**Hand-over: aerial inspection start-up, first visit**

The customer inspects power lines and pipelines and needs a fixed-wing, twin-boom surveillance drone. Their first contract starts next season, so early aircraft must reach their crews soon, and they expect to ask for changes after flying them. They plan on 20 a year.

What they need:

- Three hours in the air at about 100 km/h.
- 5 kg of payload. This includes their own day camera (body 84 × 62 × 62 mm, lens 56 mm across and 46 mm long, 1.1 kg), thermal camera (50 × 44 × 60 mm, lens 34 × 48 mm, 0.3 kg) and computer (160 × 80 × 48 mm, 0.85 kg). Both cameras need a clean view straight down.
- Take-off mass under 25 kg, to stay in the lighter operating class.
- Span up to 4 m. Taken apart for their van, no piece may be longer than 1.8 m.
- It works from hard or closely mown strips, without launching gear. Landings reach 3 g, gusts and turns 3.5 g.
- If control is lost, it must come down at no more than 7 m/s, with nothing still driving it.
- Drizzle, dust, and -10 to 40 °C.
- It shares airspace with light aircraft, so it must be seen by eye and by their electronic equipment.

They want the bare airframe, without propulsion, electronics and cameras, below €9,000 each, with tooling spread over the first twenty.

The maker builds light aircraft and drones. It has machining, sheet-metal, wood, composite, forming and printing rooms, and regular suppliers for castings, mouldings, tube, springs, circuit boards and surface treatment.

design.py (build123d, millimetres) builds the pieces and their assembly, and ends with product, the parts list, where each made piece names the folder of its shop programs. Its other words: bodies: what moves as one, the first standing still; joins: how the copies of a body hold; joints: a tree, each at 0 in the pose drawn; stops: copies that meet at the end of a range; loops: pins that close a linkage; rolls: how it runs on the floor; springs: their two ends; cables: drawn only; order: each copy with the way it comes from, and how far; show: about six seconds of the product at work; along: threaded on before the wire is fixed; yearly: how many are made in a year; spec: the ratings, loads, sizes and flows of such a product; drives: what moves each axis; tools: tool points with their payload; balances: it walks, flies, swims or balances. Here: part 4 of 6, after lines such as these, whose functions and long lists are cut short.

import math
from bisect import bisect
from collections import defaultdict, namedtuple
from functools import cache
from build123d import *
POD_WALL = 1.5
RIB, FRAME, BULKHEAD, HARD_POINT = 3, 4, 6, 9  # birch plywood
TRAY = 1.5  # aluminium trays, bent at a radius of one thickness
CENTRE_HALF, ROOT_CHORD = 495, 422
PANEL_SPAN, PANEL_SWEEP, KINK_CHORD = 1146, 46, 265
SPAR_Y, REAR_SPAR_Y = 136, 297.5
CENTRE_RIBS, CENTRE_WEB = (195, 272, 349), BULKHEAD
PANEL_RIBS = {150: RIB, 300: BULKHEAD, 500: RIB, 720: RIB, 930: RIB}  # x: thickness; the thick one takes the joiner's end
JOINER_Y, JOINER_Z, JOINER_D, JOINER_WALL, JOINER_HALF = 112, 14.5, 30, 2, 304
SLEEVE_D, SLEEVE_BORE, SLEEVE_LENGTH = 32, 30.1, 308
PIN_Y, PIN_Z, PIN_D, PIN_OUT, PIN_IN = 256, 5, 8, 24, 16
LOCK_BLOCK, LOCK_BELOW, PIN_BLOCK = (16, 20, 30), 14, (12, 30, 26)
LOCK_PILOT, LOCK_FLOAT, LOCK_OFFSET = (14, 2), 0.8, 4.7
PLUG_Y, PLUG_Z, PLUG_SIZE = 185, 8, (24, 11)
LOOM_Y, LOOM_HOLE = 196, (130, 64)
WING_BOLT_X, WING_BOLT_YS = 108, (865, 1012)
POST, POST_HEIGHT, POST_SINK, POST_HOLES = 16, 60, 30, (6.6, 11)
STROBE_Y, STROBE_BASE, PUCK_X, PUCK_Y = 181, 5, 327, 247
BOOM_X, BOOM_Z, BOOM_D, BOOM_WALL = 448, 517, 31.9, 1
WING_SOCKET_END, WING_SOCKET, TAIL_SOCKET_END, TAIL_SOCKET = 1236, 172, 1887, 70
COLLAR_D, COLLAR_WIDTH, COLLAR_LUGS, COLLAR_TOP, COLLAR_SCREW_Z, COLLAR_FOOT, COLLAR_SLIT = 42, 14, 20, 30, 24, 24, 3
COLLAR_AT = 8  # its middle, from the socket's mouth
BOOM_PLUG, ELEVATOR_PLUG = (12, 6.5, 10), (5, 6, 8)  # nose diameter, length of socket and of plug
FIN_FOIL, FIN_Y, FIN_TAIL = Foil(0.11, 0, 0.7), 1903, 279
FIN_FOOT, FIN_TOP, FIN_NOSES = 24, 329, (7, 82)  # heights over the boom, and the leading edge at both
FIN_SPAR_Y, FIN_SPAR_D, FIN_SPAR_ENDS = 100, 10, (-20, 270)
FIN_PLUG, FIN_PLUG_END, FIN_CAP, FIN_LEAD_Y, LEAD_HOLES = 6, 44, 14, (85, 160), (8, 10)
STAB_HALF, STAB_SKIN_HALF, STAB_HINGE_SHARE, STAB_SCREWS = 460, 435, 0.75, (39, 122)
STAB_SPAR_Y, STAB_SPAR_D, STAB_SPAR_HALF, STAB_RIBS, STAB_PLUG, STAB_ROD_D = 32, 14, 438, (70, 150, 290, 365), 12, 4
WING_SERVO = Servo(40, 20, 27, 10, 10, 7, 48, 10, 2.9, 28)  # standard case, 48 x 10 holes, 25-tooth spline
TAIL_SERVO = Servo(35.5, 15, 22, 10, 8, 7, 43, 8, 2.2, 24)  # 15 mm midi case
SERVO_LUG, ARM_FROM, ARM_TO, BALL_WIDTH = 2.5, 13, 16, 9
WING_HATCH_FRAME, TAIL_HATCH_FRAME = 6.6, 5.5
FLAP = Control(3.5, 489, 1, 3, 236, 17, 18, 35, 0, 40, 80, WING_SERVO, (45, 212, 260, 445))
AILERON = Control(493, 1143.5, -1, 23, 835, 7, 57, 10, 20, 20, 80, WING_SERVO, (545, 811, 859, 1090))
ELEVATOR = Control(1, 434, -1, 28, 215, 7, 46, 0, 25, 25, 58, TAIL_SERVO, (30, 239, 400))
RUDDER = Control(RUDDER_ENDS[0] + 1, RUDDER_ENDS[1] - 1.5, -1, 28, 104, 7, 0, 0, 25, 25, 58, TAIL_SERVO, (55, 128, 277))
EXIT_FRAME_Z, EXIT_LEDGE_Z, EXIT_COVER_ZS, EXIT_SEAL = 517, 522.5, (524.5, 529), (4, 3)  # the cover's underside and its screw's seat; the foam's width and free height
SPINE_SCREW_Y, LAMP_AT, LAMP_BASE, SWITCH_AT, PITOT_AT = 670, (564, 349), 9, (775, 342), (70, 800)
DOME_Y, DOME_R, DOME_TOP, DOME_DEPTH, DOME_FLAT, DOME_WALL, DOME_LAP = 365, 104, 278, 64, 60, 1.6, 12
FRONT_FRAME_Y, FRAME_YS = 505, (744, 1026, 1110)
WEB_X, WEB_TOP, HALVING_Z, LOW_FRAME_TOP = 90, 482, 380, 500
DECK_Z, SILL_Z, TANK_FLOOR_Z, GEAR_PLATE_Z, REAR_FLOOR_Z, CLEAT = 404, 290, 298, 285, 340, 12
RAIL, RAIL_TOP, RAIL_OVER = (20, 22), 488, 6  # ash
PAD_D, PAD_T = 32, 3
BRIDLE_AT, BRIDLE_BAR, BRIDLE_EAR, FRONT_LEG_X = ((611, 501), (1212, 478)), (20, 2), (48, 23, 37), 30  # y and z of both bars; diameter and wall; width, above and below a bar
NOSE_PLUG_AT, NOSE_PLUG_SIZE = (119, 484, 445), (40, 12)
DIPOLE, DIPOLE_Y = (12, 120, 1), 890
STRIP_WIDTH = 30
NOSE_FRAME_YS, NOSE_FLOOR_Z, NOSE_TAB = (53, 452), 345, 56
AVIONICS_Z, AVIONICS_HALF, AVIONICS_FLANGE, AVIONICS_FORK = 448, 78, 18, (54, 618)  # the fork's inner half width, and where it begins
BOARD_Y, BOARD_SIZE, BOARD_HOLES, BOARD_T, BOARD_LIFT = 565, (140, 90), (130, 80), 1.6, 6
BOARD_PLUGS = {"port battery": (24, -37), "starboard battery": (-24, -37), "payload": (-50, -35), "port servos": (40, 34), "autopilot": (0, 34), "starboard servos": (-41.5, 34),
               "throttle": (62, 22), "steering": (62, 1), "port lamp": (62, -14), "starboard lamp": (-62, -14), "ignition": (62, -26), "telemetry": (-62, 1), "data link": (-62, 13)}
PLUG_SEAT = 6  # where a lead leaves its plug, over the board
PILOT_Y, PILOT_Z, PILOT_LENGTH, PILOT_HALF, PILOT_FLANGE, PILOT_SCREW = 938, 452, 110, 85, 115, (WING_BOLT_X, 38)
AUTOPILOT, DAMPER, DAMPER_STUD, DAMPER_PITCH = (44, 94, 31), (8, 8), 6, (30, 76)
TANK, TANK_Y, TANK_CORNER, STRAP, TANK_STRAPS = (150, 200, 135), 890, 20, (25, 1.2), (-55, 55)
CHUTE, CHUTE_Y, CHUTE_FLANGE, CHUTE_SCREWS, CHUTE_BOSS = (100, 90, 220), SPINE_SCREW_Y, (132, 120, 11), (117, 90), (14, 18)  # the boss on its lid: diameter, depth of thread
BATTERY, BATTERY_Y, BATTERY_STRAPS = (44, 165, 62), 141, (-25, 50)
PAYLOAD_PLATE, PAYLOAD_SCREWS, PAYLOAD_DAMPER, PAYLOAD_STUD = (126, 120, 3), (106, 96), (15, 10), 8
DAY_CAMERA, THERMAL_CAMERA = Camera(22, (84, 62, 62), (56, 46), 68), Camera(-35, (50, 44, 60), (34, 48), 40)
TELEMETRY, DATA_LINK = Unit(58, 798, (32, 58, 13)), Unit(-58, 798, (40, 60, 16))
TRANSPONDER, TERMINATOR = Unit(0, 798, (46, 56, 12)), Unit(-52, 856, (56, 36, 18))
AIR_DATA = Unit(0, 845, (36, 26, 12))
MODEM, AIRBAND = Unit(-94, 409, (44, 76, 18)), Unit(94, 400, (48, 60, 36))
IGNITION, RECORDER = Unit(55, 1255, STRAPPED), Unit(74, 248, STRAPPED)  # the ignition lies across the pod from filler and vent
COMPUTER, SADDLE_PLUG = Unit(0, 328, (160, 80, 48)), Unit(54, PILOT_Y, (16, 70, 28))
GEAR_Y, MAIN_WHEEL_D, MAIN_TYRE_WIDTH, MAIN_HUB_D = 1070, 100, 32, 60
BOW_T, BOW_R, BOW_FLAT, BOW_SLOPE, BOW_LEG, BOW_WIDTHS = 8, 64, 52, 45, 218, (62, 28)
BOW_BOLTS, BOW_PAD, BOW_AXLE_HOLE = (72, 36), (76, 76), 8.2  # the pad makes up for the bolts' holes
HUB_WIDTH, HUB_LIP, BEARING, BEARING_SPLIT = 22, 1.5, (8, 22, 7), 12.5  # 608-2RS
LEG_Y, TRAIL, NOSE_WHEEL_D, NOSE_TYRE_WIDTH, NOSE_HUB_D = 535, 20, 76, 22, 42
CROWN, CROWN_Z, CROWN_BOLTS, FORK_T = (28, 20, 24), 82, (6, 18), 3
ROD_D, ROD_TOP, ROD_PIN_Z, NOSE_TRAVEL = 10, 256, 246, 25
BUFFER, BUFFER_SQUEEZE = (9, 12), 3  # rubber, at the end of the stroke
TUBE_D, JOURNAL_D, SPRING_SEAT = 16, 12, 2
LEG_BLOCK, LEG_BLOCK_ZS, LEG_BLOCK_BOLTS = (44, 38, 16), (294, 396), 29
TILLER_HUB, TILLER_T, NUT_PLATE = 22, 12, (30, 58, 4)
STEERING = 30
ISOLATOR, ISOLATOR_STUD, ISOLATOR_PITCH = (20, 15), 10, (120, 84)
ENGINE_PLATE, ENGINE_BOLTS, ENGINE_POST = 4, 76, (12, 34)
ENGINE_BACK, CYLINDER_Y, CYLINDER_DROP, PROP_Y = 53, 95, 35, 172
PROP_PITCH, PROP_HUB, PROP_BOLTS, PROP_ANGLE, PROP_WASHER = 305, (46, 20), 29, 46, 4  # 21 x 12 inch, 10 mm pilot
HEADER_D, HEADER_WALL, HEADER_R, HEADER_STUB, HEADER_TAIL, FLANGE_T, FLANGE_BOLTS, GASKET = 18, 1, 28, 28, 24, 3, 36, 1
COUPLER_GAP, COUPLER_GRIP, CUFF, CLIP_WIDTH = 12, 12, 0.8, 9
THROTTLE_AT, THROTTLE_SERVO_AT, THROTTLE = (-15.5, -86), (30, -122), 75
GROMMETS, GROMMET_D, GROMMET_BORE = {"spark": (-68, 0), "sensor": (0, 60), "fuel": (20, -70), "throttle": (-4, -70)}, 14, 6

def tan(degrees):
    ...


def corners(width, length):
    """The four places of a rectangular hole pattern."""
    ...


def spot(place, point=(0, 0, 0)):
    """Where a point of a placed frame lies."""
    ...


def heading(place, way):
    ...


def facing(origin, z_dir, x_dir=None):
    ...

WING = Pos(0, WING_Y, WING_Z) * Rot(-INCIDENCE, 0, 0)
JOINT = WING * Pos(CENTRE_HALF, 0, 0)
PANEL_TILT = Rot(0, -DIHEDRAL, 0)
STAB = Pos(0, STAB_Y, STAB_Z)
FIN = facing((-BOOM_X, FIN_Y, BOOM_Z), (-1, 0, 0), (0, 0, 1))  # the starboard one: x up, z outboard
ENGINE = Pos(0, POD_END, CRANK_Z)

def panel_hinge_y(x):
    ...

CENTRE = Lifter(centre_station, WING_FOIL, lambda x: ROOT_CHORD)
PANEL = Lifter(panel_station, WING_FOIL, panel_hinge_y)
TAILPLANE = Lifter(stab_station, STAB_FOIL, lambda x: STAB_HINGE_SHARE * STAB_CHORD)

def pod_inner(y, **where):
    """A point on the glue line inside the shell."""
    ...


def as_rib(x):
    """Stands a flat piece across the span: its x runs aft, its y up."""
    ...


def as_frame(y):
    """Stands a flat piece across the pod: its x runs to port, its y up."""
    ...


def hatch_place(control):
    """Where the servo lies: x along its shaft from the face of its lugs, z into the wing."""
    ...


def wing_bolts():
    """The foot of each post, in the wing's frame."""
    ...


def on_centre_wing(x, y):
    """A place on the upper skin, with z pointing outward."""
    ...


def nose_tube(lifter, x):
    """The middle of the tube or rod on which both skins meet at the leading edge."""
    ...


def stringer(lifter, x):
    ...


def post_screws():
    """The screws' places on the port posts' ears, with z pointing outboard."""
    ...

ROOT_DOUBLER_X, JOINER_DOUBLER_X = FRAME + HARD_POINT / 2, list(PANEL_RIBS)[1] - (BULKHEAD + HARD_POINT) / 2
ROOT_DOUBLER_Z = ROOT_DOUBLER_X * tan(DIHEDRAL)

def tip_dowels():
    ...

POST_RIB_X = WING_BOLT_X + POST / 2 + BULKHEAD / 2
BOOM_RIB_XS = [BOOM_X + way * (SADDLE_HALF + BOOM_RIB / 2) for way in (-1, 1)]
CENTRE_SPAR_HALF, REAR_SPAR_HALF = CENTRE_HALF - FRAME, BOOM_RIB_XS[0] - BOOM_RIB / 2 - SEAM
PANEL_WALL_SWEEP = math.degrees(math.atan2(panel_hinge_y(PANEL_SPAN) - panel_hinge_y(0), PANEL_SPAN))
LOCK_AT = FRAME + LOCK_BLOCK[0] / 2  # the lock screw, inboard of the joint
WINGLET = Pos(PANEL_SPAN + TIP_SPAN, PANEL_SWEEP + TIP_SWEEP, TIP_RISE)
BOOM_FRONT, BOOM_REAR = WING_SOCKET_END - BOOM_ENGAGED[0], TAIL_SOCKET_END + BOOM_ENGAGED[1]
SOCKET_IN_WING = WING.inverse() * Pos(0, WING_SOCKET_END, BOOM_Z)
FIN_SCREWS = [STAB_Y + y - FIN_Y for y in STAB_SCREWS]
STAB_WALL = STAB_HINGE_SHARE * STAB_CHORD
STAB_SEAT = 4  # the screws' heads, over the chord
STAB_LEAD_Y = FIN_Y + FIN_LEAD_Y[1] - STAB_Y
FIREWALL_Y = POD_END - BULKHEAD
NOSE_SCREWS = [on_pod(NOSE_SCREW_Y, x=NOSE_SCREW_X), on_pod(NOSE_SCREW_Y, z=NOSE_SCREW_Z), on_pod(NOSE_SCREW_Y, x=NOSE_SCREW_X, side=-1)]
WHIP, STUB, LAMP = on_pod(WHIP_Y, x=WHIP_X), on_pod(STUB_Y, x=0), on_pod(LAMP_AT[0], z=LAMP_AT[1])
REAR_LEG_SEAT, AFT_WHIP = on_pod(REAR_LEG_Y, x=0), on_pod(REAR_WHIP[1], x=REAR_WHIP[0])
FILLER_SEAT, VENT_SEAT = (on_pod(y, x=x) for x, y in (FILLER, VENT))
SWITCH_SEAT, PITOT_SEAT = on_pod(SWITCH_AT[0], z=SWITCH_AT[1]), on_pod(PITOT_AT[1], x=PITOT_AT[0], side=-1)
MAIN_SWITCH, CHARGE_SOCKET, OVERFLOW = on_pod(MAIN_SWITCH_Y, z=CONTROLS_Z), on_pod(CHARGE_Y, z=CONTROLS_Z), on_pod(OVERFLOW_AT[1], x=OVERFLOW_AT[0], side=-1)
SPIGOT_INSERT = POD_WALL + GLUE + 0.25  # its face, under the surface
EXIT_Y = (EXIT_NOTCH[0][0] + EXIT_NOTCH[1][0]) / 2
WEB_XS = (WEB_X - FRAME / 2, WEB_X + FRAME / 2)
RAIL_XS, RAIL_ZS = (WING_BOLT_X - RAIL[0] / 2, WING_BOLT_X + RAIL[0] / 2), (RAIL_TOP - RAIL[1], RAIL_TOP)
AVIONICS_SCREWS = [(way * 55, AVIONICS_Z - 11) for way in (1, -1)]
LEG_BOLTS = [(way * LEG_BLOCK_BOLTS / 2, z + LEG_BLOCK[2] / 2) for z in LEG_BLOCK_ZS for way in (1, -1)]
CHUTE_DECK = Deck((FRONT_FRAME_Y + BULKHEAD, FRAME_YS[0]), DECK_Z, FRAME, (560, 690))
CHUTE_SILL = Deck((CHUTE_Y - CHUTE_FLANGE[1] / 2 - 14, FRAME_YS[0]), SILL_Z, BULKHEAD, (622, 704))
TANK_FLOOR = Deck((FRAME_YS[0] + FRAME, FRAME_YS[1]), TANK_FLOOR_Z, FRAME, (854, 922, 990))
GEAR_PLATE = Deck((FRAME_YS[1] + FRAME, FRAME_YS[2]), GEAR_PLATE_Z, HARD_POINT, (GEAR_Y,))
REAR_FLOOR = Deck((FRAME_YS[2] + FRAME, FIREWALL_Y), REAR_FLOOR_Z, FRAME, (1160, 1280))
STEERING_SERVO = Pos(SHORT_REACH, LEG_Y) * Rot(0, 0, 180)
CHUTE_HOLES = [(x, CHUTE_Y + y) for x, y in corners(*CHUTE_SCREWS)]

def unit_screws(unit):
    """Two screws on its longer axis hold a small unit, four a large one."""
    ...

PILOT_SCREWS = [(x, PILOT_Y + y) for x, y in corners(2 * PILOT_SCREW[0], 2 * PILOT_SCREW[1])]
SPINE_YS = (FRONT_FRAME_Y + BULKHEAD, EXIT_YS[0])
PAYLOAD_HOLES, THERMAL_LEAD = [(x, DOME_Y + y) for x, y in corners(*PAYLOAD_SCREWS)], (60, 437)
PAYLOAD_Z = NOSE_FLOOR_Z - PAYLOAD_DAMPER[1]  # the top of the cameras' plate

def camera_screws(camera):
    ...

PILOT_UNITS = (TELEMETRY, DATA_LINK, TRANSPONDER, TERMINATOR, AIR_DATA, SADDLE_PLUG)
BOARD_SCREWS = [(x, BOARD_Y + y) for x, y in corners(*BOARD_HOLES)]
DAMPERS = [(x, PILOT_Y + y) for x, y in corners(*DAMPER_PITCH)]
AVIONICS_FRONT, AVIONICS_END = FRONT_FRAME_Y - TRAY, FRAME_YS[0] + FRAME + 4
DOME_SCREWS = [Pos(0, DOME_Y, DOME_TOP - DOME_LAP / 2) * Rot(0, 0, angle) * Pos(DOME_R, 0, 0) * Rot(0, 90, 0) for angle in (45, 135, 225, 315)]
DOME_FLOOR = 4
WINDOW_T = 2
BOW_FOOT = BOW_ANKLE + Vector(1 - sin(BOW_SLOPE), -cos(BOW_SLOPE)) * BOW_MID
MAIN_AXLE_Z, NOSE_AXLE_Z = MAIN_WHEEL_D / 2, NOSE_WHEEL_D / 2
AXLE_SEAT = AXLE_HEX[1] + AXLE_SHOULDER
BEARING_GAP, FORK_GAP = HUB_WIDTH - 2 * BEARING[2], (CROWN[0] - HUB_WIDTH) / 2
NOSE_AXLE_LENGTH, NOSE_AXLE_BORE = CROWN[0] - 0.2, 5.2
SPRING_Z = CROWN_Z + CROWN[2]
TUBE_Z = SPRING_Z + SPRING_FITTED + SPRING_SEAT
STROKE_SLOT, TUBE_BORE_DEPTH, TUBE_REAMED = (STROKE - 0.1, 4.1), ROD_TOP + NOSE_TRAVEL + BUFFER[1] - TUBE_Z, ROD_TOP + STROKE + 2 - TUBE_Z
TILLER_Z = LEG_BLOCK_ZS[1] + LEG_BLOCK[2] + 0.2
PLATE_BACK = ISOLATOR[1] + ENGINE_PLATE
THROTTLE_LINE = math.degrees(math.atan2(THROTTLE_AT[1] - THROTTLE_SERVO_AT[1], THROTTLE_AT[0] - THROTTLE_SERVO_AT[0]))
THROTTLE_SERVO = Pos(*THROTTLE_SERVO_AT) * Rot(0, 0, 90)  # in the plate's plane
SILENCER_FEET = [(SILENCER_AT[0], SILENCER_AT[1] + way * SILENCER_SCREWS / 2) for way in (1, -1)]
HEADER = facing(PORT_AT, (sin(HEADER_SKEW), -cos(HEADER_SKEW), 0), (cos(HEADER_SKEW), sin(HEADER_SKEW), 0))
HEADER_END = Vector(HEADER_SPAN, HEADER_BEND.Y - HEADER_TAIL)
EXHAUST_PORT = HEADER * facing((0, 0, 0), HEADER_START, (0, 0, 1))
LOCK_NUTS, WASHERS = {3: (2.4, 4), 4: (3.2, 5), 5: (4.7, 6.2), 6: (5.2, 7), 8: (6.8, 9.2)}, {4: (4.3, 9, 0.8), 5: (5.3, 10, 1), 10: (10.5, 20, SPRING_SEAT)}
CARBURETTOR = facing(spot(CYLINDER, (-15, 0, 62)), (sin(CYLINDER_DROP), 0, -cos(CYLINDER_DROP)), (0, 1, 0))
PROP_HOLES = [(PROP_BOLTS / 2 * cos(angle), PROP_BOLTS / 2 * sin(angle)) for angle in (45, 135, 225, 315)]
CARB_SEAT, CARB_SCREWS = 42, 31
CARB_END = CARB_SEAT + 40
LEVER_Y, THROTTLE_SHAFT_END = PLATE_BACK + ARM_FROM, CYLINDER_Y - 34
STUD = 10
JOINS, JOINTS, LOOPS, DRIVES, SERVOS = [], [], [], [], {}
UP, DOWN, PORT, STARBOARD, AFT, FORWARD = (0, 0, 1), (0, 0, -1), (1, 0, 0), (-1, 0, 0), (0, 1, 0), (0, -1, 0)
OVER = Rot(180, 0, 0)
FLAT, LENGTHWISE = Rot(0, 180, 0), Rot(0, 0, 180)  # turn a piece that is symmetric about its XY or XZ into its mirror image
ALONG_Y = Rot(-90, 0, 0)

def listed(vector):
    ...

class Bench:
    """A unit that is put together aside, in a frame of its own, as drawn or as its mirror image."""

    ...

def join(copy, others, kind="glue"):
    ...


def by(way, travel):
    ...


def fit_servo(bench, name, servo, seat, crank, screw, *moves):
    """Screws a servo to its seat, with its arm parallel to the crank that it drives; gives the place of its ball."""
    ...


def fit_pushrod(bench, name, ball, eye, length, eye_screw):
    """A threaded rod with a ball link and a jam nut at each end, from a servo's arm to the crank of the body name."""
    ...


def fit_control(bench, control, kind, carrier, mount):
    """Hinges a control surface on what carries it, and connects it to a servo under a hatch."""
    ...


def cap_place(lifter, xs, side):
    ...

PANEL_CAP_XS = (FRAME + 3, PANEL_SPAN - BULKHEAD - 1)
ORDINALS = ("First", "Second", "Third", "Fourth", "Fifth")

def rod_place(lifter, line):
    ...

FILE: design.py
def outer_panel(mirrored):
    bench = Bench(f"{'starboard' if mirrored else 'port'} panel", JOINT * PANEL_TILT, mirrored)
    side, root, drop = bench.side(), bench.within(PANEL_TILT.inverse()), by(UP, 70)
    lower = bench.put(f"{side} lower panel skin")
    lower_cap = bench.put("Panel spar cap", cap_place(PANEL, PANEL_CAP_XS, -1), drop, glue=lower)
    web = bench.put("Panel spar web", as_frame(SPAR_Y), drop, turn=FLAT, glue=lower_cap)
    nose = bench.put("Panel nose tube", rod_place(PANEL, nose_tube), drop, glue=lower)
    ribs = [bench.put(f"{rank} panel rib", as_rib(x), drop, turn=FLAT, glue=[lower, web]) for rank, x in zip(ORDINALS, PANEL_RIBS)]
    tip_rib = bench.put("Tip rib", as_rib(PANEL_SPAN - BULKHEAD / 2), drop, turn=FLAT, glue=[lower, web])
    root_rib = root.put("Root rib", as_rib(FRAME / 2), by(STARBOARD, 20), turn=FLAT, glue=[lower, web])
    doublers = [root.put("Root doubler", as_rib(ROOT_DOUBLER_X) * Pos(0, ROOT_DOUBLER_Z), drop, turn=FLAT, glue=[root_rib, web]),
                bench.put("Joiner doubler", as_rib(JOINER_DOUBLER_X), drop, turn=FLAT, glue=[ribs[1], web])]
    wall = Pos(0, panel_hinge_y(0), 0) * Rot(0, 0, PANEL_WALL_SWEEP) * as_frame(-RIB / 2)
    rear_spar = bench.put("Panel rear spar", wall, drop, turn=FLAT, glue=[lower, root_rib, *ribs, tip_rib])
    upper_cap = bench.put("Panel spar cap", cap_place(PANEL, PANEL_CAP_XS, 1), drop, glue=web)
    for control in (FLAP, AILERON):
        bench.put("Hatch frame", hatch_place(control) * Pos(0, 0, (WING_HATCH_FRAME - WING_SERVO.width) / 2), drop, turn=FLAT, glue=lower)
    stiffener = bench.put("Panel stringer", rod_place(PANEL, stringer), drop, glue=ribs)
    root.put("Wing joiner", facing((-JOINER_HALF, JOINER_Y, JOINER_Z), PORT), by(STARBOARD, JOINER_HALF + 10), glue=[root_rib, *doublers, *ribs[:2]])
    pin_block = root.put("Pin block", as_rib(FRAME + PIN_BLOCK[0] / 2) * Pos(PIN_Y, PIN_Z), drop, turn=FLAT, glue=root_rib)
    root.put("Incidence pin", facing((0, PIN_Y, PIN_Z), STARBOARD, AFT), by(STARBOARD, 25), glue=[root_rib, pin_block])
    root.put("Wing plug", Pos(0, PLUG_Y, PLUG_Z), by(STARBOARD, 20), turn=LENGTHWISE, glue=root_rib)
    upper = bench.put(f"{side} upper panel skin", Pos(), drop, glue=[nose, upper_cap, stiffener, root_rib, *ribs, tip_rib, rear_spar])
    dowels = [bench.put("Tip dowel", facing((PANEL_SPAN - BULKHEAD, y, z), PORT), by(PORT, 15), glue=tip_rib) for y, z in tip_dowels()]
    tip = bench.put(f"{side} wing tip", Pos(), by(PORT, 25), glue=[tip_rib, *dowels])
    bench.put(f"{side} winglet", WINGLET, by(PORT, 20), glue=tip)
    fit_control(bench, FLAP, "flap", lower, f"{side} wing servo mount")
    fit_control(bench, AILERON, "aileron", upper, f"{side} wing servo mount")
    return bench


def centre_wing():
    bench, drop = Bench("centre wing", WING), by(UP, 80)
    span = (-CENTRE_SPAR_HALF, CENTRE_SPAR_HALF)
    lower = bench.put("Lower centre skin")
    lower_cap = bench.put("Centre spar cap", cap_place(CENTRE, span, -1), drop, glue=lower)
    spars = [bench.put("Centre spar web", as_frame(SPAR_Y), drop, glue=lower_cap), bench.put("Centre rear spar", as_frame(REAR_SPAR_Y), drop, glue=lower)]
    under_skin, crossed = [spars[1], bench.put("Centre nose tube", rod_place(CENTRE, nose_tube), drop, glue=lower)], []
    for half in bench.sides():
        joint, hanger, root = half.within(Pos(CENTRE_HALF, 0, 0)), half.aside(f"{half.side().lower()} hanger"), half.aside(f"{half.side().lower()} boom root")
        post_rib = hanger.put("Post rib", as_rib(POST_RIB_X), turn=FLAT, glue=[lower, *spars])
        for foot in wing_bolts()[:2]:
            hanger.put("Wing post", foot, by(STARBOARD, 10), turn=LENGTHWISE, glue=post_rib)
        hanger.fasten("Washer M4", [screw * Pos(0, 0, BULKHEAD) for screw in post_screws()])
        hanger.fasten("Post screw M4x16, thread lock", [screw * Pos(0, 0, BULKHEAD + WASHERS[4][2]) for screw in post_screws()])
        half.mount(hanger, drop)
        ribs = [half.put("Centre rib", as_rib(x), drop, turn=FLAT, glue=[lower, *spars]) for x in CENTRE_RIBS]
        saddle = root.put("Boom saddle", Pos(BOOM_X, 0, 0), glue=lower)
        cheeks = [root.put("Boom rib", as_rib(x), (x - BOOM_X, 0, 0), turn=FLAT, glue=[saddle, lower, spars[0]]) for x in BOOM_RIB_XS]
        join(cheeks[0], spars[1])
        SOCKETS.append(root.put("Wing socket", Pos(BOOM_X, 0, 0) * SOCKET_IN_WING, heading(SOCKET_IN_WING, AFT) * 130, glue=saddle))
        root.put("Boom receptacle", WING.inverse() * BOOM_MOUTH, heading(SOCKET_IN_WING, AFT) * (WING_SOCKET + 5), glue=SOCKETS[-1])
        half.mount(root, drop)
        end_rib = joint.put("Centre end rib", as_rib(-FRAME / 2), drop, turn=FLAT, glue=[lower, spars[0]])
        doubler = joint.put("Sleeve doubler", as_rib(-FRAME - HARD_POINT / 2), by(FORWARD, 6), drop, turn=FLAT, glue=[end_rib, spars[0]])
        joint.put("Joiner sleeve", facing((0, JOINER_Y, JOINER_Z), STARBOARD), by(PORT, SLEEVE_LENGTH + 10), glue=[end_rib, doubler, *ribs])
        joint.put("Lock block", Pos(-LOCK_AT, PIN_Y, PIN_Z), by(STARBOARD, 3), drop, turn=LENGTHWISE, glue=end_rib)
        joint.put("Wing receptacle", Pos(0, PLUG_Y, PLUG_Z), by(PORT, 20), turn=LENGTHWISE, glue=end_rib)
        under_skin += [post_rib, *ribs, *cheeks, end_rib, saddle]
        crossed += [post_rib, *ribs]
    under_skin += [bench.put("Centre spar cap", cap_place(CENTRE, span, 1), drop, glue=spars[0]), bench.put("Centre stringer", rod_place(CENTRE, stringer), drop, glue=crossed)]
    upper = bench.put("Upper centre skin", Pos(), drop, glue=[lower, *under_skin])
    strobe = on_centre_wing(0, STROBE_Y)
    parts = [bench.place("Strobe", strobe), bench.place("Strobe lens", strobe * Pos(0, 0, STROBE_BASE))]
    bench.step(parts, by(UP, 10))
    join(parts[0], [upper, parts[1]])
    bench.put("Navigation receiver", on_centre_wing(PUCK_X, PUCK_Y), by(UP, 10), glue=upper)
    return bench


# ---------------------------------------------------------------- tail
SOCKETS = []
BOOM_MOUTH, FIN_HEAD = facing((BOOM_X, BOOM_FRONT, BOOM_Z), FORWARD, PORT), facing((BOOM_X, FIN_Y + FIN_LEAD_Y[1], BOOM_Z + FIN_TOP), UP, PORT)


def fit_collar(bench, y, way, socket, boom_step):
    """The collar goes on its socket before the boom is pushed in, and is tightened after."""
    at = as_frame(y) * Pos(BOOM_X, BOOM_Z)
    bench.put("Boom collar", at, by(way, 25), turn=FLAT, clamp=socket)
    boom_step()
    bench.fasten("Pin screw M4x10, nylon patch", [at * facing((0, -COLLAR_FOOT, 0), FORWARD)])
    bench.fasten("Cap screw M4x20, nylon patch", [at * facing((COLLAR_LUGS / 2, COLLAR_SCREW_Z, 0), PORT)], 25)


def fin_and_boom(mirrored):
    bench = Bench(f"{'starboard' if mirrored else 'port'} boom", Pos(), mirrored)
    upright = Bench(bench.name, FIN, not mirrored, steps=bench.steps)
    root = upright.put("Fin root", turn=FLAT)
    socket = bench.put("Tail socket", Pos(BOOM_X, TAIL_SOCKET_END, BOOM_Z) * LENGTHWISE, by(FORWARD, TAIL_SOCKET), glue=root)
    spar = upright.put("Fin spar", facing((FIN_SPAR_ENDS[0], FIN_SPAR_Y, 0), PORT), by(PORT, 60), glue=root)
    fin = upright.put(f"{upright.side()} fin", Pos(), by(PORT, FIN_SPAR_ENDS[1]), glue=[root, spar])
    for y in FIN_SCREWS:
        upright.put("Insert M4", facing((FIN_TOP, y, 0), PORT), by(PORT, 12), press=fin)
    fit_control(upright, RUDDER, "rudder", fin, f"{'Left' if mirrored else 'Right'} hand tail servo mount")
    bench.put("Elevator plug", FIN_HEAD, by(UP, 12), glue=fin)
    boom = bench.aside("boom tube")
    tube = boom.put("Boom", Pos(BOOM_X, 0, BOOM_Z))
    boom.put("Boom plug", BOOM_MOUTH, by(FORWARD, 15), glue=tube)
    fit_collar(bench, TAIL_SOCKET_END + COLLAR_AT, FORWARD, socket, lambda: bench.mount(boom, by(FORWARD, TAIL_SOCKET + 10)))
    return bench


def stabiliser():
    """The carbon spar is bonded in the two middle ribs and slides in the rest, so that the ASA box is free to grow with the heat."""
    bench, drop = Bench("stabiliser", STAB), by(UP, 40)
    lower = bench.put("Lower stabiliser skin")
    rear_spar = bench.put("Stabiliser rear spar", as_frame(STAB_WALL - RIB / 2), drop, glue=lower)
    nose = bench.put("Stabiliser nose rod", rod_place(TAILPLANE, nose_tube), drop, glue=lower)
    ribs = [half.put("Stabiliser rib", as_rib(x), drop, turn=FLAT, glue=[lower, rear_spar]) for x in STAB_RIBS for half in bench.sides()]
    bench.put("Stabiliser spar", facing((-STAB_SPAR_HALF, STAB_SPAR_Y, 0), PORT), by(PORT, 2 * STAB_SPAR_HALF), glue=ribs[:2])
    for half in bench.sides():
        half.put(f"{half.side()} stabiliser hatch frame", hatch_place(ELEVATOR) * Pos(0, 0, -TAIL_SERVO.width / 2), drop, glue=lower)
    upper = bench.put("Upper stabiliser skin", Pos(), drop, glue=[nose, rear_spar, *ribs])
    for half in bench.sides():
        tip = half.put(f"{half.side()} stabiliser tip", Pos(), by(PORT, 25), glue=[lower, upper])
        half.put("Elevator receptacle", STAB.inverse() * FIN_HEAD, by(DOWN, 10), glue=tip)
        fit_control(half, ELEVATOR, "elevator", upper, f"{'Right' if half.mirrored else 'Left'} hand tail servo mount")
    return bench


# ---------------------------------------------------------------- landing gear
def wheel(bench, name, kind, at):
    """A hub with two bearings and a tyre, along z from the face of its first bearing."""
    unit, centre = bench.aside(name, at), Pos(0, 0, HUB_WIDTH / 2)
    hub = unit.put(f"{kind} hub", centre, body=name)
    for z, way in ((0, DOWN), (HUB_WIDTH - BEARING[2], UP)):
        if z:
            unit.put("Bearing spacer", Pos(0, 0, BEARING[2]), by(UP, 20))
        rings = [unit.place("Bearing inner ring", Pos(0, 0, z)), unit.place("Bearing outer ring", Pos(0, 0, z), body=name)]
        unit.step(rings, by(way, 10))
        join(rings[1], hub, "press")
    WHEELS.append([name, unit.put(f"{kind} tyre", centre, by(UP, 35), body=name, glue=hub)])
    JOINTS.append({"name": name, "type": "hinge", "on": bench.body, "moves": name, "at": unit.point(spot(centre)), "axis": list(PORT)})
    return unit


WHEELS = []


def main_gear():
    bench = Bench("main gear", Pos(0, GEAR_Y, 0))
    bench.put("Gear bow")
    for half in bench.sides():
        axle = facing((BOW_FOOT.X + BOW_T / 2, 0, MAIN_AXLE_Z), PORT)
        half.put("Main axle", axle, by(PORT, 25))
        half.fasten("Lock nut M8", [axle * Pos(0, 0, -BOW_T) * OVER])
        half.mount(wheel(half, f"{half.side().lower()} wheel", "Main", axle * Pos(0, 0, AXLE_SEAT)), by(PORT, 35))
        half.fasten("Washer M5", [axle * Pos(0, 0, AXLE_SEAT + HUB_WIDTH)])
        half.fasten("Axle screw M5x10, thread lock", [axle * Pos(0, 0, AXLE_SEAT + HUB_WIDTH + 1)])
    return bench


def through_bolt(bench, screw, nut, at, grip, travel):
    bench.fasten(screw, [at], travel)
    bench.fasten(nut, [at * Pos(0, 0, -grip) * OVER], 14)


def nose_leg():
    bench, cheek = Bench("nose leg", Pos(0, LEG_Y, 0), body="nose fork"), CROWN[0] / 2 + FORK_T
    bench.put("Fork crown", Pos(0, 0, CROWN_Z))
    bench.put("Nose rod", Pos(0, 0, CROWN_Z), by(UP, 30))
    for half in bench.sides():
        half.put("Fork plate", as_rib(cheek - FORK_T / 2), by(PORT, 10), turn=FLAT)
    for z in CROWN_BOLTS:
        through_bolt(bench, "Cap screw M4x40", "Lock nut M4", facing((cheek, 0, CROWN_Z + z), PORT), 2 * cheek, 45)
    roller = wheel(bench, "nose wheel", "Nose", facing((-HUB_WIDTH / 2, TRAIL, NOSE_AXLE_Z), PORT))
    roller.put("Nose axle", Pos(0, 0, (HUB_WIDTH - NOSE_AXLE_LENGTH) / 2), by(DOWN, 30))
    roller.put("Fork spacer", Pos(0, 0, -FORK_GAP), by(DOWN, 6))
    roller.put("Fork spacer", Pos(0, 0, HUB_WIDTH), by(UP, 6))
    bench.mount(roller, by(DOWN, 50))
    through_bolt(bench, "Cap screw M5x45", "Lock nut M5", facing((cheek, TRAIL, NOSE_AXLE_Z), PORT), 2 * cheek, 50)
    bench.put("Nose spring", Pos(0, 0, SPRING_Z), by(UP, 160))
    strut = bench.aside("strut", Pos(0, 0, TUBE_Z), "steering")
    tube = strut.put("Steering tube")
    strut.put("Nose buffer", Pos(0, 0, TUBE_BORE_DEPTH - BUFFER[1]), by(DOWN, TUBE_BORE_DEPTH + 5), glue=tube)
    bench.put("Washer M10", Pos(0, 0, TUBE_Z - SPRING_SEAT), by(UP, 65), body="steering", glue=tube)
    bench.mount(strut, by(UP, 65))
    bench.put("Stroke pin", facing((-TUBE_D / 2, 0, ROD_PIN_Z), PORT), by(PORT, 20), press="Nose rod-1")
    bench.joint("steering", (0, 0, TILLER_Z), UP, [-STEERING, STEERING])
    bench.joint("nose fork", (0, 0, ROD_PIN_Z), UP, [0, NOSE_TRAVEL], on="steering", kind="slide")
    return bench


STEERING_SEAT = Pos(0, 0, DECK_Z + FRAME) * STEERING_SERVO


def fit_steering(pod):
    leg = pod.within(Pos(0, LEG_Y, 0))
    leg.put("Lower leg block", Pos(0, 0, LEG_BLOCK_ZS[0]), by(DOWN, 40))
    leg.put("Upper leg block", Pos(0, 0, LEG_BLOCK_ZS[1]), by(UP, 140))
    for x, z in LEG_BOLTS:
        seat, grip, washer = facing((x, FRONT_FRAME_Y, z), FORWARD), BULKHEAD + LEG_BLOCK[1], WASHERS[4][2]
        pod.fasten("Washer M4", [seat, seat * Pos(0, 0, -grip) * OVER], 5)
        through_bolt(pod, "Cap screw M4x55", "Lock nut M4", seat * Pos(0, 0, washer), grip + 2 * washer, 60)
    pod.mount(nose_leg(), by(DOWN, 160))
    tiller = pod.within(Pos(0, LEG_Y, TILLER_Z), "steering")
    tiller.put("Tiller", Pos(), by(UP, 130))
    through_bolt(tiller, "Cap screw M4x30", "Lock nut M4", facing((-TILLER_HUB / 2, 0, TILLER_T / 2), STARBOARD), TILLER_HUB, 32)
    ball = fit_servo(pod, "steering", WING_SERVO, STEERING_SEAT, AFT, "Servo screw M3x10, thread lock", by(UP, 160))
    fit_pushrod(pod, "steering", ball, Pos(0, LEG_Y + WING_SERVO.arm, TILLER_Z + TILLER_T + BALL_WIDTH / 2), 40, "Link screw M3x16, thread lock")


# ---------------------------------------------------------------- power unit
def power_unit():
    bench, aft = Bench("power unit", ENGINE), lambda x, y, z: Pos(x, y, z) * ALONG_Y
    spinning = bench.within(ALONG_Y, "propeller")
    engine = [bench.place("Engine"), spinning.place("Crankshaft")]
    bench.step(engine)
    crank = Rot(0, 0, THROTTLE_LINE - 180)
    lever = as_frame(LEVER_Y) * Pos(*THROTTLE_AT) * crank * FLAT
    bench.step([bench.place("Carburettor"), bench.place("Throttle lever", lever, body="throttle")], heading(CARBURETTOR, UP) * 20)
    bench.fasten("Engine screw M4x50, thread lock", [CARBURETTOR * Pos(way * CARB_SCREWS / 2, 0, CARB_END) for way in (1, -1)], 55)
    bench.put("Exhaust gasket", EXHAUST_PORT * Pos(0, 0, -GASKET / 2), heading(EXHAUST_PORT, UP) * 10)
    header = bench.aside("header")
    flange = header.put("Exhaust flange", EXHAUST_PORT * Pos(0, 0, FLANGE_T / 2))
    pipe = header.put("Exhaust header", HEADER, heading(EXHAUST_PORT, UP) * 10, weld=flange)
    bench.mount(header, heading(EXHAUST_PORT, UP) * 20)
    bench.fasten("Exhaust screw M5x12, high-temperature thread lock", [EXHAUST_PORT * Pos(way * FLANGE_BOLTS / 2, 0, FLANGE_T) for way in (1, -1)], 14)
    bolts = corners(ENGINE_BOLTS, ENGINE_BOLTS)
    for x, z in bolts:
        bench.put("Engine post", aft(x, PLATE_BACK, z), by(FORWARD, 40))
    bench.put("Engine plate", as_frame(PLATE_BACK - ENGINE_PLATE / 2), by(FORWARD, 20))
    bench.fasten("Engine screw M5x45, thread lock", [aft(x, ISOLATOR[1], z) * OVER for x, z in bolts], 50)
    bellows = bench.aside("bellows", Pos(spot(HEADER, HEADER_END)))
    coupler = bellows.put("Exhaust coupler", press=pipe)
    for way, z in ((UP, COUPLER_GRIP / 2), (DOWN, -COUPLER_GAP - COUPLER_GRIP / 2)):
        bellows.put("Exhaust clip", Pos(0, 0, z), by(way, 15), clamp=coupler)
    bench.mount(bellows, by(DOWN, 20))
    bench.put("Silencer", Pos(), by(DOWN, 80), press=coupler)
    bench.fasten("Exhaust screw M5x16, high-temperature thread lock", [aft(x, ISOLATOR[1], z) * OVER for x, z in SILENCER_FEET])
    seat = as_frame(PLATE_BACK) * THROTTLE_SERVO * FLAT
    ball = fit_servo(bench, "throttle", WING_SERVO, seat, heading(lever, AFT), "Servo screw M3x8, thread lock", by(AFT, 32), by(DOWN, 60))
    fit_pushrod(bench, "throttle", ball, lever * Pos(0, WING_SERVO.arm, ARM_TO - ARM_FROM + BALL_WIDTH / 2), 40, "Link screw M3x12, thread lock")
    bench.joint("throttle", spot(lever), AFT, [-THROTTLE / 2, THROTTLE / 2])
    hub = Pos(0, 0, PROP_Y) * Rot(0, 0, -PROP_ANGLE)
    spinning.put("Propeller", hub, by(UP, 35))
    spinning.put("Propeller washer", hub * Pos(0, 0, PROP_HUB[1] + PROP_WASHER / 2), by(UP, 15))
    spinning.fasten("Engine screw M5x35, thread lock", [hub * Pos(x, y, PROP_HUB[1] + PROP_WASHER) for x, y in PROP_HOLES], 40)
    bench.joint("propeller", (0, PROP_Y, 0), FORWARD)
    DRIVES.append({"joint": "propeller", "by": engine, "rated": 3.9, "peak": 4.6, "speed": 45000, "brake": False})  # 3.1 kW at 7500 rpm
    return bench


# ---------------------------------------------------------------- pod
UNITS = {"Telemetry radio": TELEMETRY, "Data link": DATA_LINK, "Transponder": TRANSPONDER, "Termination receiver": TERMINATOR, "Air data sensor": AIR_DATA,
         "Satellite modem": MODEM, "Airband radio": AIRBAND, "Payload computer": COMPUTER, "Saddle connector": SADDLE_PLUG}


def fit_units(bench, units, top, thickness, screw):
    for name, unit in UNITS.items():
        if unit in units:
            bench.put(name, Pos(unit.x, unit.y, top), by(UP, 20))
            bench.fasten(screw, [Pos(x, y, top - thickness) * OVER for x, y in unit_screws(unit)])


def as_deck(deck):
    return Pos(0, 0, deck.z + deck.thickness / 2)


def strip_place(ys, side):
    a, b = (Vector(0, y, pod_inner(y, x=STRIP_WIDTH / 2, side=side).Z - side * FRAME / 2) for y in ys)
    return facing(a, Vector(PORT).cross(b - a), PORT) * Pos(0, -ys[0], 0)


NOSE_JOINT = facing(NOSE_PLUG_AT, PORT, FORWARD)
DIPOLE_AT = strip_place(TANK_FLOOR.ys, -1) * Pos(0, DIPOLE_Y, FRAME / 2)

def pod_structure():
    """Frames, webs and decks, glued together in a jig and closed by both shells. The straps are threaded while the sides are open, and undo on top."""
    bench, webs = Bench("pod structure"), []
    webs.append(bench.put("Pod web", as_rib(-WEB_X)))
    decks = [bench.put(name, as_deck(deck), by(PORT, 20)) for name, deck in (
        ("Parachute deck", CHUTE_DECK), ("Tank floor", TANK_FLOOR), ("Gear plate", GEAR_PLATE), ("Rear floor", REAR_FLOOR), ("Parachute sill", CHUTE_SILL))]
    webs.append(bench.put("Pod web", as_rib(WEB_X), by(PORT, 20)))
    for deck in decks:
        join(deck, webs)
    bench.put("Servo nut plate", STEERING_SEAT * Pos(0, 0, -FRAME - NUT_PLATE[2] / 2), by(DOWN, 10), by(FORWARD, 150), glue=decks[0])
    for x, y in corners(*BOW_BOLTS):
        bench.put("Tee nut M6", Pos(x, GEAR_Y + y, GEAR_PLATE_Z + HARD_POINT), by(UP, 12), press=decks[2])
    for x, y in CHUTE_HOLES:
        bench.put("Tee nut M4", Pos(x, y, SILL_Z + BULKHEAD), by(UP, 12), press=decks[4])
    frames = [bench.put(name, as_frame(y + FRAME / 2), by(UP, 240), glue=webs) for name, y in zip(("Wing frame", "Gear frame", "Rear frame"), FRAME_YS)]
    join(decks[4], frames[0])
    for frame, y, way in zip(frames[1:], GEAR_PLATE.ys, (1, -1)):
        join(decks[2], frame)
        bench.put("Gear cleat", Pos(0, y + way * CLEAT / 2, GEAR_PLATE_Z + HARD_POINT), by(UP, 210), glue=[decks[2], frame])
    for half in bench.sides():
        rail = half.put("Wing rail", Pos(WING_BOLT_X, 0, RAIL_ZS[0]), by(FORWARD, 310), glue=frames[:2])
        for y in WING_BOLT_YS:
            half.put("Tee nut M6", Pos(WING_BOLT_X, y, RAIL_ZS[0]) * OVER, by(DOWN, 12), press=rail)
        for x, y in PILOT_SCREWS[2:]:
            half.put("Tee nut M4", Pos(x, y, RAIL_ZS[0]) * OVER, by(DOWN, 12), press=rail)
    frames.append(bench.put("Front frame", as_frame(FRONT_FRAME_Y + BULKHEAD / 2), by(FORWARD, 20), glue=webs))
    for x, z in AVIONICS_SCREWS:
        bench.put("Tee nut M4", facing((x, FRONT_FRAME_Y + BULKHEAD, z), AFT), by(AFT, 10), press=frames[3])
    for half in bench.sides():
        half.put("Nose receptacle", NOSE_JOINT, by(FORWARD, 15), turn=LENGTHWISE, glue=frames[3])
    frames.append(bench.put("Firewall", as_frame(FIREWALL_Y + BULKHEAD / 2), by(AFT, 20), glue=webs))
    for x, z in corners(*ISOLATOR_PITCH):
        seat = ENGINE * Pos(x, 0, z) * ALONG_Y
        bench.put("Tee nut M5", seat * Pos(0, 0, -BULKHEAD) * OVER, by(FORWARD, 12), press=frames[4])
        bench.put("Engine isolator", seat, by(AFT, 25))
    for x, z in GROMMETS.values():
        bench.put("Grommet", ENGINE * Pos(x, 0, z) * ALONG_Y, by(AFT, 15), glue=frames[4])
    fit_steering(bench)
    tank_z, floor = TANK_FLOOR_Z + FRAME, Pos(IGNITION.x, IGNITION.y, REAR_FLOOR_Z + FRAME)
    tank = bench.put("Fuel tank", Pos(0, TANK_Y, tank_z), by(UP, 240))
    for y in TANK_STRAPS:
        bench.wind("Tank strap", Pos(0, TANK_Y + y, tank_z), [tank, decks[1]])
    bench.wind("Unit strap", floor, [bench.put("Ignition unit", floor, by(UP, 160)), decks[3]])
    for y, z in BRIDLE_AT:
        doublers = [bench.put("Bridle doubler", as_rib(way * (WEB_XS[0] - BULKHEAD / 2)) * Pos(y, z), by((-way, 0, 0), 10), by(UP, 70), glue=web) for way, web in zip((-1, 1), webs)]
        bench.put("Bridle bar", as_rib(0) * Pos(y, z), by(PORT, 2 * WEB_XS[1] + 10), glue=[*webs, *doublers])
    keel = bench.aside("keel")
    strips = [bench.put("Spine strip", strip_place(SPINE_YS, 1), by(UP, 20), glue=frames[3]), keel.put("Keel strip", strip_place(TANK_FLOOR.ys, -1), glue=frames[0])]
    keel.put("Termination antenna", DIPOLE_AT, by(UP, 5), glue=strips[1])
    bench.mount(keel, by(DOWN, 20))
    ledge = bench.put("Parachute cover frame", Pos(), by(UP, 20), glue=[frames[0], strips[0]])
    shells = []
    for half in bench.sides():
        shell = half.aside(f"{half.side().lower()} shell")
        shells.append(shell.put(f"{half.side()} pod shell"))
        fit_on_shell(shell, shells[-1])
        half.mount(shell, by(PORT, 150))
        join(shells[-1], [*frames, *strips, ledge])
    join(*shells)
    spigot = bench.aside("spigot")
    ring = spigot.put("Nose spigot")
    for half in spigot.sides():
        for seat in NOSE_SCREWS:
            half.put("Insert M4", seat * Pos(0, 0, -SPIGOT_INSERT), heading(seat, UP) * 12, press=ring)
    bench.mount(spigot, by(FORWARD, 25))
    join(ring, [*shells, frames[3]])
    bench.put("Bridle grommet", REAR_LEG_SEAT, heading(REAR_LEG_SEAT, UP) * 10, glue=shells)
    bench.put("Cover seal", Pos(0, EXIT_Y, EXIT_LEDGE_Z), by(UP, 15), glue=ledge)
    bench.put("Parachute", Pos(0, CHUTE_Y, SILL_Z), by(DOWN, 255))
    bench.fasten("Button screw M4x20, nylon patch", [Pos(x, y, SILL_Z - CHUTE_FLANGE[2]) * OVER for x, y in CHUTE_HOLES], 24)
    return bench


def lean(seat):
    """How far a seat on the pod tips outboard from upright."""
    out = heading(seat, UP)
    return math.degrees(math.atan2(out.X, abs(out.Z)))


def fit_through(bench, shell, piece, seat, nut, sink=0.1):
    """A fitting that is bedded in sealant, with a nut inside the shell."""
    bench.put(piece, seat, heading(seat, UP) * 25, glue=shell)
    bench.fasten(nut, [seat * Pos(0, 0, -POD_WALL - sink) * OVER], 24)


def fit_on_shell(bench, shell):
    fit_through(bench, shell, "Whip antenna", WHIP, "Thin nut M8")
    parts = [bench.place("Navigation lamp", LAMP), bench.place("Lamp lens", LAMP * Pos(0, 0, LAMP_BASE))]
    bench.step(parts, heading(LAMP, UP) * 10)
    join(parts[0], [shell, parts[1]])
    if bench.mirrored:
        fit_through(bench, shell, "Fuel filler", FILLER_SEAT, "Filler nut")
        fit_through(bench, shell, "Tank vent", VENT_SEAT, "Thin nut M6", 0.25)
        fit_through(bench, shell, "Ignition switch", SWITCH_SEAT, "Thin nut M6")
        bench.put("Pitot pad", PITOT_SEAT, by(UP, 20), glue=shell)
        fit_through(bench, shell, "Pitot probe", PITOT_SEAT, "Thin nut M8", PAD_T)
    else:
        fit_through(bench, shell, "Transponder antenna", AFT_WHIP, "Thin nut M8")
        fit_through(bench, shell, "Overflow pipe", OVERFLOW, "Thin nut M6")


def avionics():
    bench, top = Bench("avionics"), AVIONICS_Z + TRAY
    bench.put("Avionics tray")
    bench.fasten("Button screw M3x16", [Pos(x, y, AVIONICS_Z) * OVER for x, y in BOARD_SCREWS])
    bench.fasten("Nylon spacer", [Pos(x, y, top) for x, y in BOARD_SCREWS])
    bench.put("Power board", Pos(0, BOARD_Y, top + BOARD_LIFT), by(UP, 20))
    bench.fasten("Lock nut M3", [Pos(x, y, top + BOARD_LIFT + BOARD_T) for x, y in BOARD_SCREWS])
    return bench


def flight_controls():
    bench, top = Bench("flight controls"), PILOT_Z + TRAY
    pilot = bench.aside("damped autopilot")
    pilot.put("Autopilot", Pos(0, PILOT_Y, top + DAMPER[1]))
    pilot.fasten("Autopilot damper", [Pos(x, y, top + DAMPER[1]) * OVER for x, y in DAMPERS], 10)
    bench.put("Autopilot tray")
    fit_units(bench, PILOT_UNITS, top, TRAY, "Unit screw M3x6, thread lock")
    bench.mount(pilot, by(UP, 40))
    bench.fasten("Unit screw M3x5, thread lock", [Pos(x, y, PILOT_Z) * OVER for x, y in DAMPERS], 10)
    return bench


def sensor_pack():
    bench, under = Bench("sensor pack", Pos(0, DOME_Y, PAYLOAD_Z)), -PAYLOAD_PLATE[2]
    bench.put("Payload plate", Pos(0, 0, under / 2))
    for name, camera in (("Day camera", DAY_CAMERA), ("Thermal camera", THERMAL_CAMERA)):
        bench.put(name, Pos(0, camera.y, under) * OVER, by(DOWN, 10))
        bench.fasten("Unit screw M4x8, thread lock", [Pos(x, y, 0) for x, y in camera_screws(camera)], 12)
    return bench


def nose():
    bench, top = Bench("nose"), NOSE_FLOOR_Z + FRAME
    floor = bench.put("Nose floor", Pos(0, 0, top - FRAME / 2))
    frames = [bench.put(name, as_frame(y + FRAME / 2), by(way, 15), glue=floor) for name, y, way in zip(("Nose bulkhead", "Nose frame"), NOSE_FRAME_YS, (FORWARD, AFT))]
    for x, y in PAYLOAD_HOLES:
        bench.put("Tee nut M4", Pos(x, y, top), by(UP, 10), press=floor)
    bench.fasten("Payload damper", [Pos(x, y, NOSE_FLOOR_Z) * OVER for x, y in PAYLOAD_HOLES], 12)
    bench.fasten("Nylon spacer", [Pos(x, y, top) for x, y in unit_screws(COMPUTER)])
    fit_units(bench, [COMPUTER], top + BOARD_LIFT, FRAME + BOARD_LIFT, "Unit screw M3x16, thread lock")
    fit_units(bench, [AIRBAND, MODEM], top, FRAME, "Unit screw M3x10, thread lock")
    batteries = [half.put("Battery", Pos((BATTERY[0] + 1) / 2, BATTERY_Y, top), by(UP, 80)) for half in bench.sides()]
    for y in BATTERY_STRAPS:
        bench.wind("Battery strap", Pos(0, BATTERY_Y + y, top), [*batteries, floor])
    seat = Pos(RECORDER.x, RECORDER.y, top)
    bench.wind("Unit strap", seat, [bench.put("Flight recorder", seat, by(UP, 60)), floor])
    for half in bench.sides():
        half.put("Nose plug", NOSE_JOINT, by(AFT, 15), turn=LENGTHWISE, glue=frames[1])
    port = bench.aside("port nose")
    shells = [port.put("Port nose shell", glue=[floor, *frames])]
    port.put("Main switch", MAIN_SWITCH, heading(MAIN_SWITCH, DOWN) * 12)
    port.fasten("Switch nut", [MAIN_SWITCH], 8)
    fit_through(port, shells[0], "Charge socket", CHARGE_SOCKET, "Socket nut", 0.15)
    bench.mount(port, by(PORT, 150))
    shells.append(bench.sides()[1].put("Starboard nose shell", Pos(), by(PORT, 150), glue=[floor, *frames]))
    join(*shells)
    bench.put("Sensor collar", Pos(), by(DOWN, 40), glue=shells)
    bench.put("Antenna pad", STUB, by(DOWN, 40), by(AFT, 100), glue=shells)
    fit_through(bench, shells, "Stub antenna", STUB, "Thin nut M8", PAD_T)
    bench.mount(sensor_pack(), by(DOWN, 90))
    bench.fasten("Button screw M4x8, nylon patch", [Pos(x, y, PAYLOAD_Z - PAYLOAD_PLATE[2]) * OVER for x, y in PAYLOAD_HOLES], 14)
    dome = bench.aside("dome", Pos(0, DOME_Y, DOME_TOP))
    bowl = dome.put("Sensor dome")
    for name, camera in (("Day window", DAY_CAMERA), ("Thermal window", THERMAL_CAMERA)):
        dome.put(name, Pos(0, camera.y, DOME_FLOOR - WINDOW_T - DOME_DEPTH), by(UP, 70), glue=bowl)
    bench.mount(dome, by(DOWN, 70))
    bench.fasten("Tapping screw 2.2x6.5", DOME_SCREWS, 10)
    return bench


def aircraft():
    bench = pod_structure()
    bench.mount(main_gear(), by(DOWN, 30))
    under = Pos(0, GEAR_Y, GEAR_PLATE_Z - BOW_T)
    bench.fasten("Gear screw M6x20, thread lock", [under * Pos(x, y, 0) * OVER for x, y in corners(*BOW_BOLTS)], 25)
    bench.mount(power_unit(), by(AFT, 40))
    bench.fasten("Isolator bolt M5x10, thread lock", [ENGINE * Pos(x, PLATE_BACK, z) * ALONG_Y for x, z in corners(*ISOLATOR_PITCH)], 12)
    bench.mount(avionics(), by(FORWARD, 300))
    bench.fasten("Button screw M4x10, nylon patch", [facing((x, AVIONICS_FRONT, z), FORWARD) for x, z in AVIONICS_SCREWS], 14)
    bench.mount(flight_controls(), by(UP, 100))
    bench.fasten("Button screw M4x25, nylon patch", [Pos(x, y, RAIL_TOP + TRAY) for x, y in PILOT_SCREWS], 30)
    bench.mount(nose(), by(FORWARD, 40))
    bench.mount(centre_wing(), by(UP, 80))
    for half, socket in zip(bench.sides(), SOCKETS):
        half.fasten("Button screw M4x10, nylon patch", NOSE_SCREWS, 14)
        half.fasten("Cap screw M6x55, nylon patch", [Pos(WING_BOLT_X, y, RAIL_TOP + POST_HEIGHT - POST_SINK) for y in WING_BOLT_YS], 90)
        fit_collar(half, WING_SOCKET_END - COLLAR_AT, AFT, socket, lambda: half.mount(fin_and_boom(half.mirrored), by(AFT, WING_SOCKET + 10)))
    bench.put("Parachute cover", Pos(), by(UP, 20))
    bench.fasten("Button screw M4x20, nylon patch", [Pos(0, SPINE_SCREW_Y, EXIT_COVER_ZS[1])], 24)
    bench.mount(stabiliser(), by(UP, 30))
    for half in bench.sides():
        half.fasten("Cap screw M4x30, nylon patch", [STAB * Pos(BOOM_X, y, STAB_SEAT) for y in STAB_SCREWS], 45)
        half.mount(outer_panel(half.mirrored), by(PORT, JOINER_HALF + 20))
        half.fasten("Cap screw M4x30, nylon patch", [JOINT * Pos(-LOCK_AT, PIN_Y + (-LOCK_OFFSET if half.mirrored else LOCK_OFFSET), PIN_Z - LOCK_BELOW) * OVER], 35)
    return bench.steps


ORDER = aircraft()


# ================================================================ cables and hoses
# Each lead is one jacket for all its cores and ends in a keyed plug; ties at the frames and wire clips on the hoses' barbs are left out
CABLES = []
POWER, SIGNAL, COAX, HOSE, CORD = "#b3261e rubber", "black rubber", "#8a5a34 rubber", "#d8c53a rubber", "#eceff4 fabric"


def cable(d, finish, *route, mirrored=False):
    """A run along the corners of a route, each rounded to four diameters."""
    route = [Vector(point) for point in route]
    ways = [(b - a).normalized() for a, b in zip(route, route[1:])]
    points = [(route[0], ways[0])]
    for corner, before, after in zip(route[1:], ways, ways[1:]):
        lead = max(4 * d * tan(before.get_angle(after) / 2), d)
        points += [(corner - before * lead, before), (corner + after * lead, after)]
    flip = lambda v: listed((-v.X if mirrored else v.X, v.Y, v.Z))
    CABLES.append({"d": d, "finish": finish, "through": [["airframe", flip(point), flip(way)] for point, way in (*points, (route[-1], ways[-1]))]})


def along(frame, *points):
    return [spot(frame, point) for point in points]


def from_plug(name, z):
    """Up out of a plug on the power board."""
    x, y = BOARD_PLUGS[name]
    return [(x, BOARD_Y + y, AVIONICS_Z + TRAY + BOARD_LIFT + BOARD_T + PLUG_SEAT), (x, BOARD_Y + y, z)]


def onto(unit, floor, z, dx=0, dy=0):
    """Down into a socket in the lid of a unit."""
    return [(unit.x + dx, unit.y + dy, z), (unit.x + dx, unit.y + dy, floor + unit.size[2])]


def to_servo(name, *points):
    """Into the base of a servo, through points of its own frame; as on the side where the servo's bench is drawn."""
    return along(SERVOS[name].frame, *points)


SPLICE = spot(WING, (0, LOOM_Y, PLUG_Z))  # where the centre wing's loom branches


def lay_wing_and_tail(mirrored):
    run = lambda d, finish, *route: cable(d, finish, *route, mirrored=mirrored)
    panel_frame, base = JOINT * PANEL_TILT, -WING_SERVO.below
    run(5, SIGNAL, SPLICE, *along(WING, (60, PLUG_Y - 6, PLUG_Z), (CENTRE_HALF - 90, PLUG_Y - 4, PLUG_Z), (CENTRE_HALF - 14, PLUG_Y, PLUG_Z)))
    run(3, SIGNAL, *along(JOINT, (12, PLUG_Y + 5, PLUG_Z), (50, PLUG_Y + 5, PLUG_Z)), *to_servo("port flap", (-3, -10, base - 60), (-3, -10, base)))
    run(3, SIGNAL, *along(JOINT, (12, PLUG_Y - 5, PLUG_Z), (50, PLUG_Y - 5, PLUG_Z)), *along(panel_frame, (150, 172, 10), (650, 172, 5)),
        *to_servo("port aileron", (-3, -10, base - 50), (-3, -10, base)))
    run(4, SIGNAL, SPLICE, *along(WING, (60, 208, 8), (BOOM_X, 210, 7)), *along(BOOM_MOUTH, (0, 0, 70), (0, 0, BOOM_PLUG[1])))
    run(4, SIGNAL, spot(BOOM_MOUTH, (0, 0, -BOOM_PLUG[2])), (BOOM_X, BOOM_REAR - 30, BOOM_Z))
    fin = lambda *points: [Vector(-p.X, p.Y, p.Z) for p in along(FIN, *points)]
    split, hole = BOOM_REAR - 30 - FIN_Y, FIN_LEAD_Y[0]
    servo = [Vector(-p.X, p.Y, p.Z) for p in to_servo("starboard rudder", (-2, -10, -TAIL_SERVO.below - 24), (-2, -10, -TAIL_SERVO.below))]
    run(2.5, SIGNAL, *fin((0, split, -1), (0, hole, -1), (46, hole, -4), (48, FIN_SPAR_Y + 4, -10.5)), *servo)
    run(2.5, SIGNAL, *fin((0, split, 1), (0, hole, 1), (46, hole, 4), (48, FIN_SPAR_Y + 4, 10.5), (170, FIN_SPAR_Y + 30, 7), (260, FIN_LEAD_Y[1], 0)),
        spot(FIN_HEAD, (0, 0, -ELEVATOR_PLUG[2])))
    run(2.5, SIGNAL, spot(FIN_HEAD, (0, 0, ELEVATOR_PLUG[1])), *along(STAB, (BOOM_X, STAB_LEAD_Y, 1), (STAB_RIBS[2] - 10, STAB_LEAD_Y - 12, 1), (240, 48, 2)),
        *to_servo("port elevator", (-4, -45, -16), (-4, TAIL_SERVO.output - TAIL_SERVO.length, -16)))
    run(3, POWER, *from_plug("port lamp", 490), (108, LAMP_AT[0], 490), (112, LAMP_AT[0], 380), *along(LAMP, (0, 0, -24), (0, 0, 0)))
    run(3, COAX, *along(WHIP, (0, 0, -STUD), (0, 0, -STUD - 18)), (62, 730, 500), *onto(DATA_LINK._replace(x=-DATA_LINK.x) if mirrored else TELEMETRY, PILOT_Z + TRAY, 492, 0, 18))
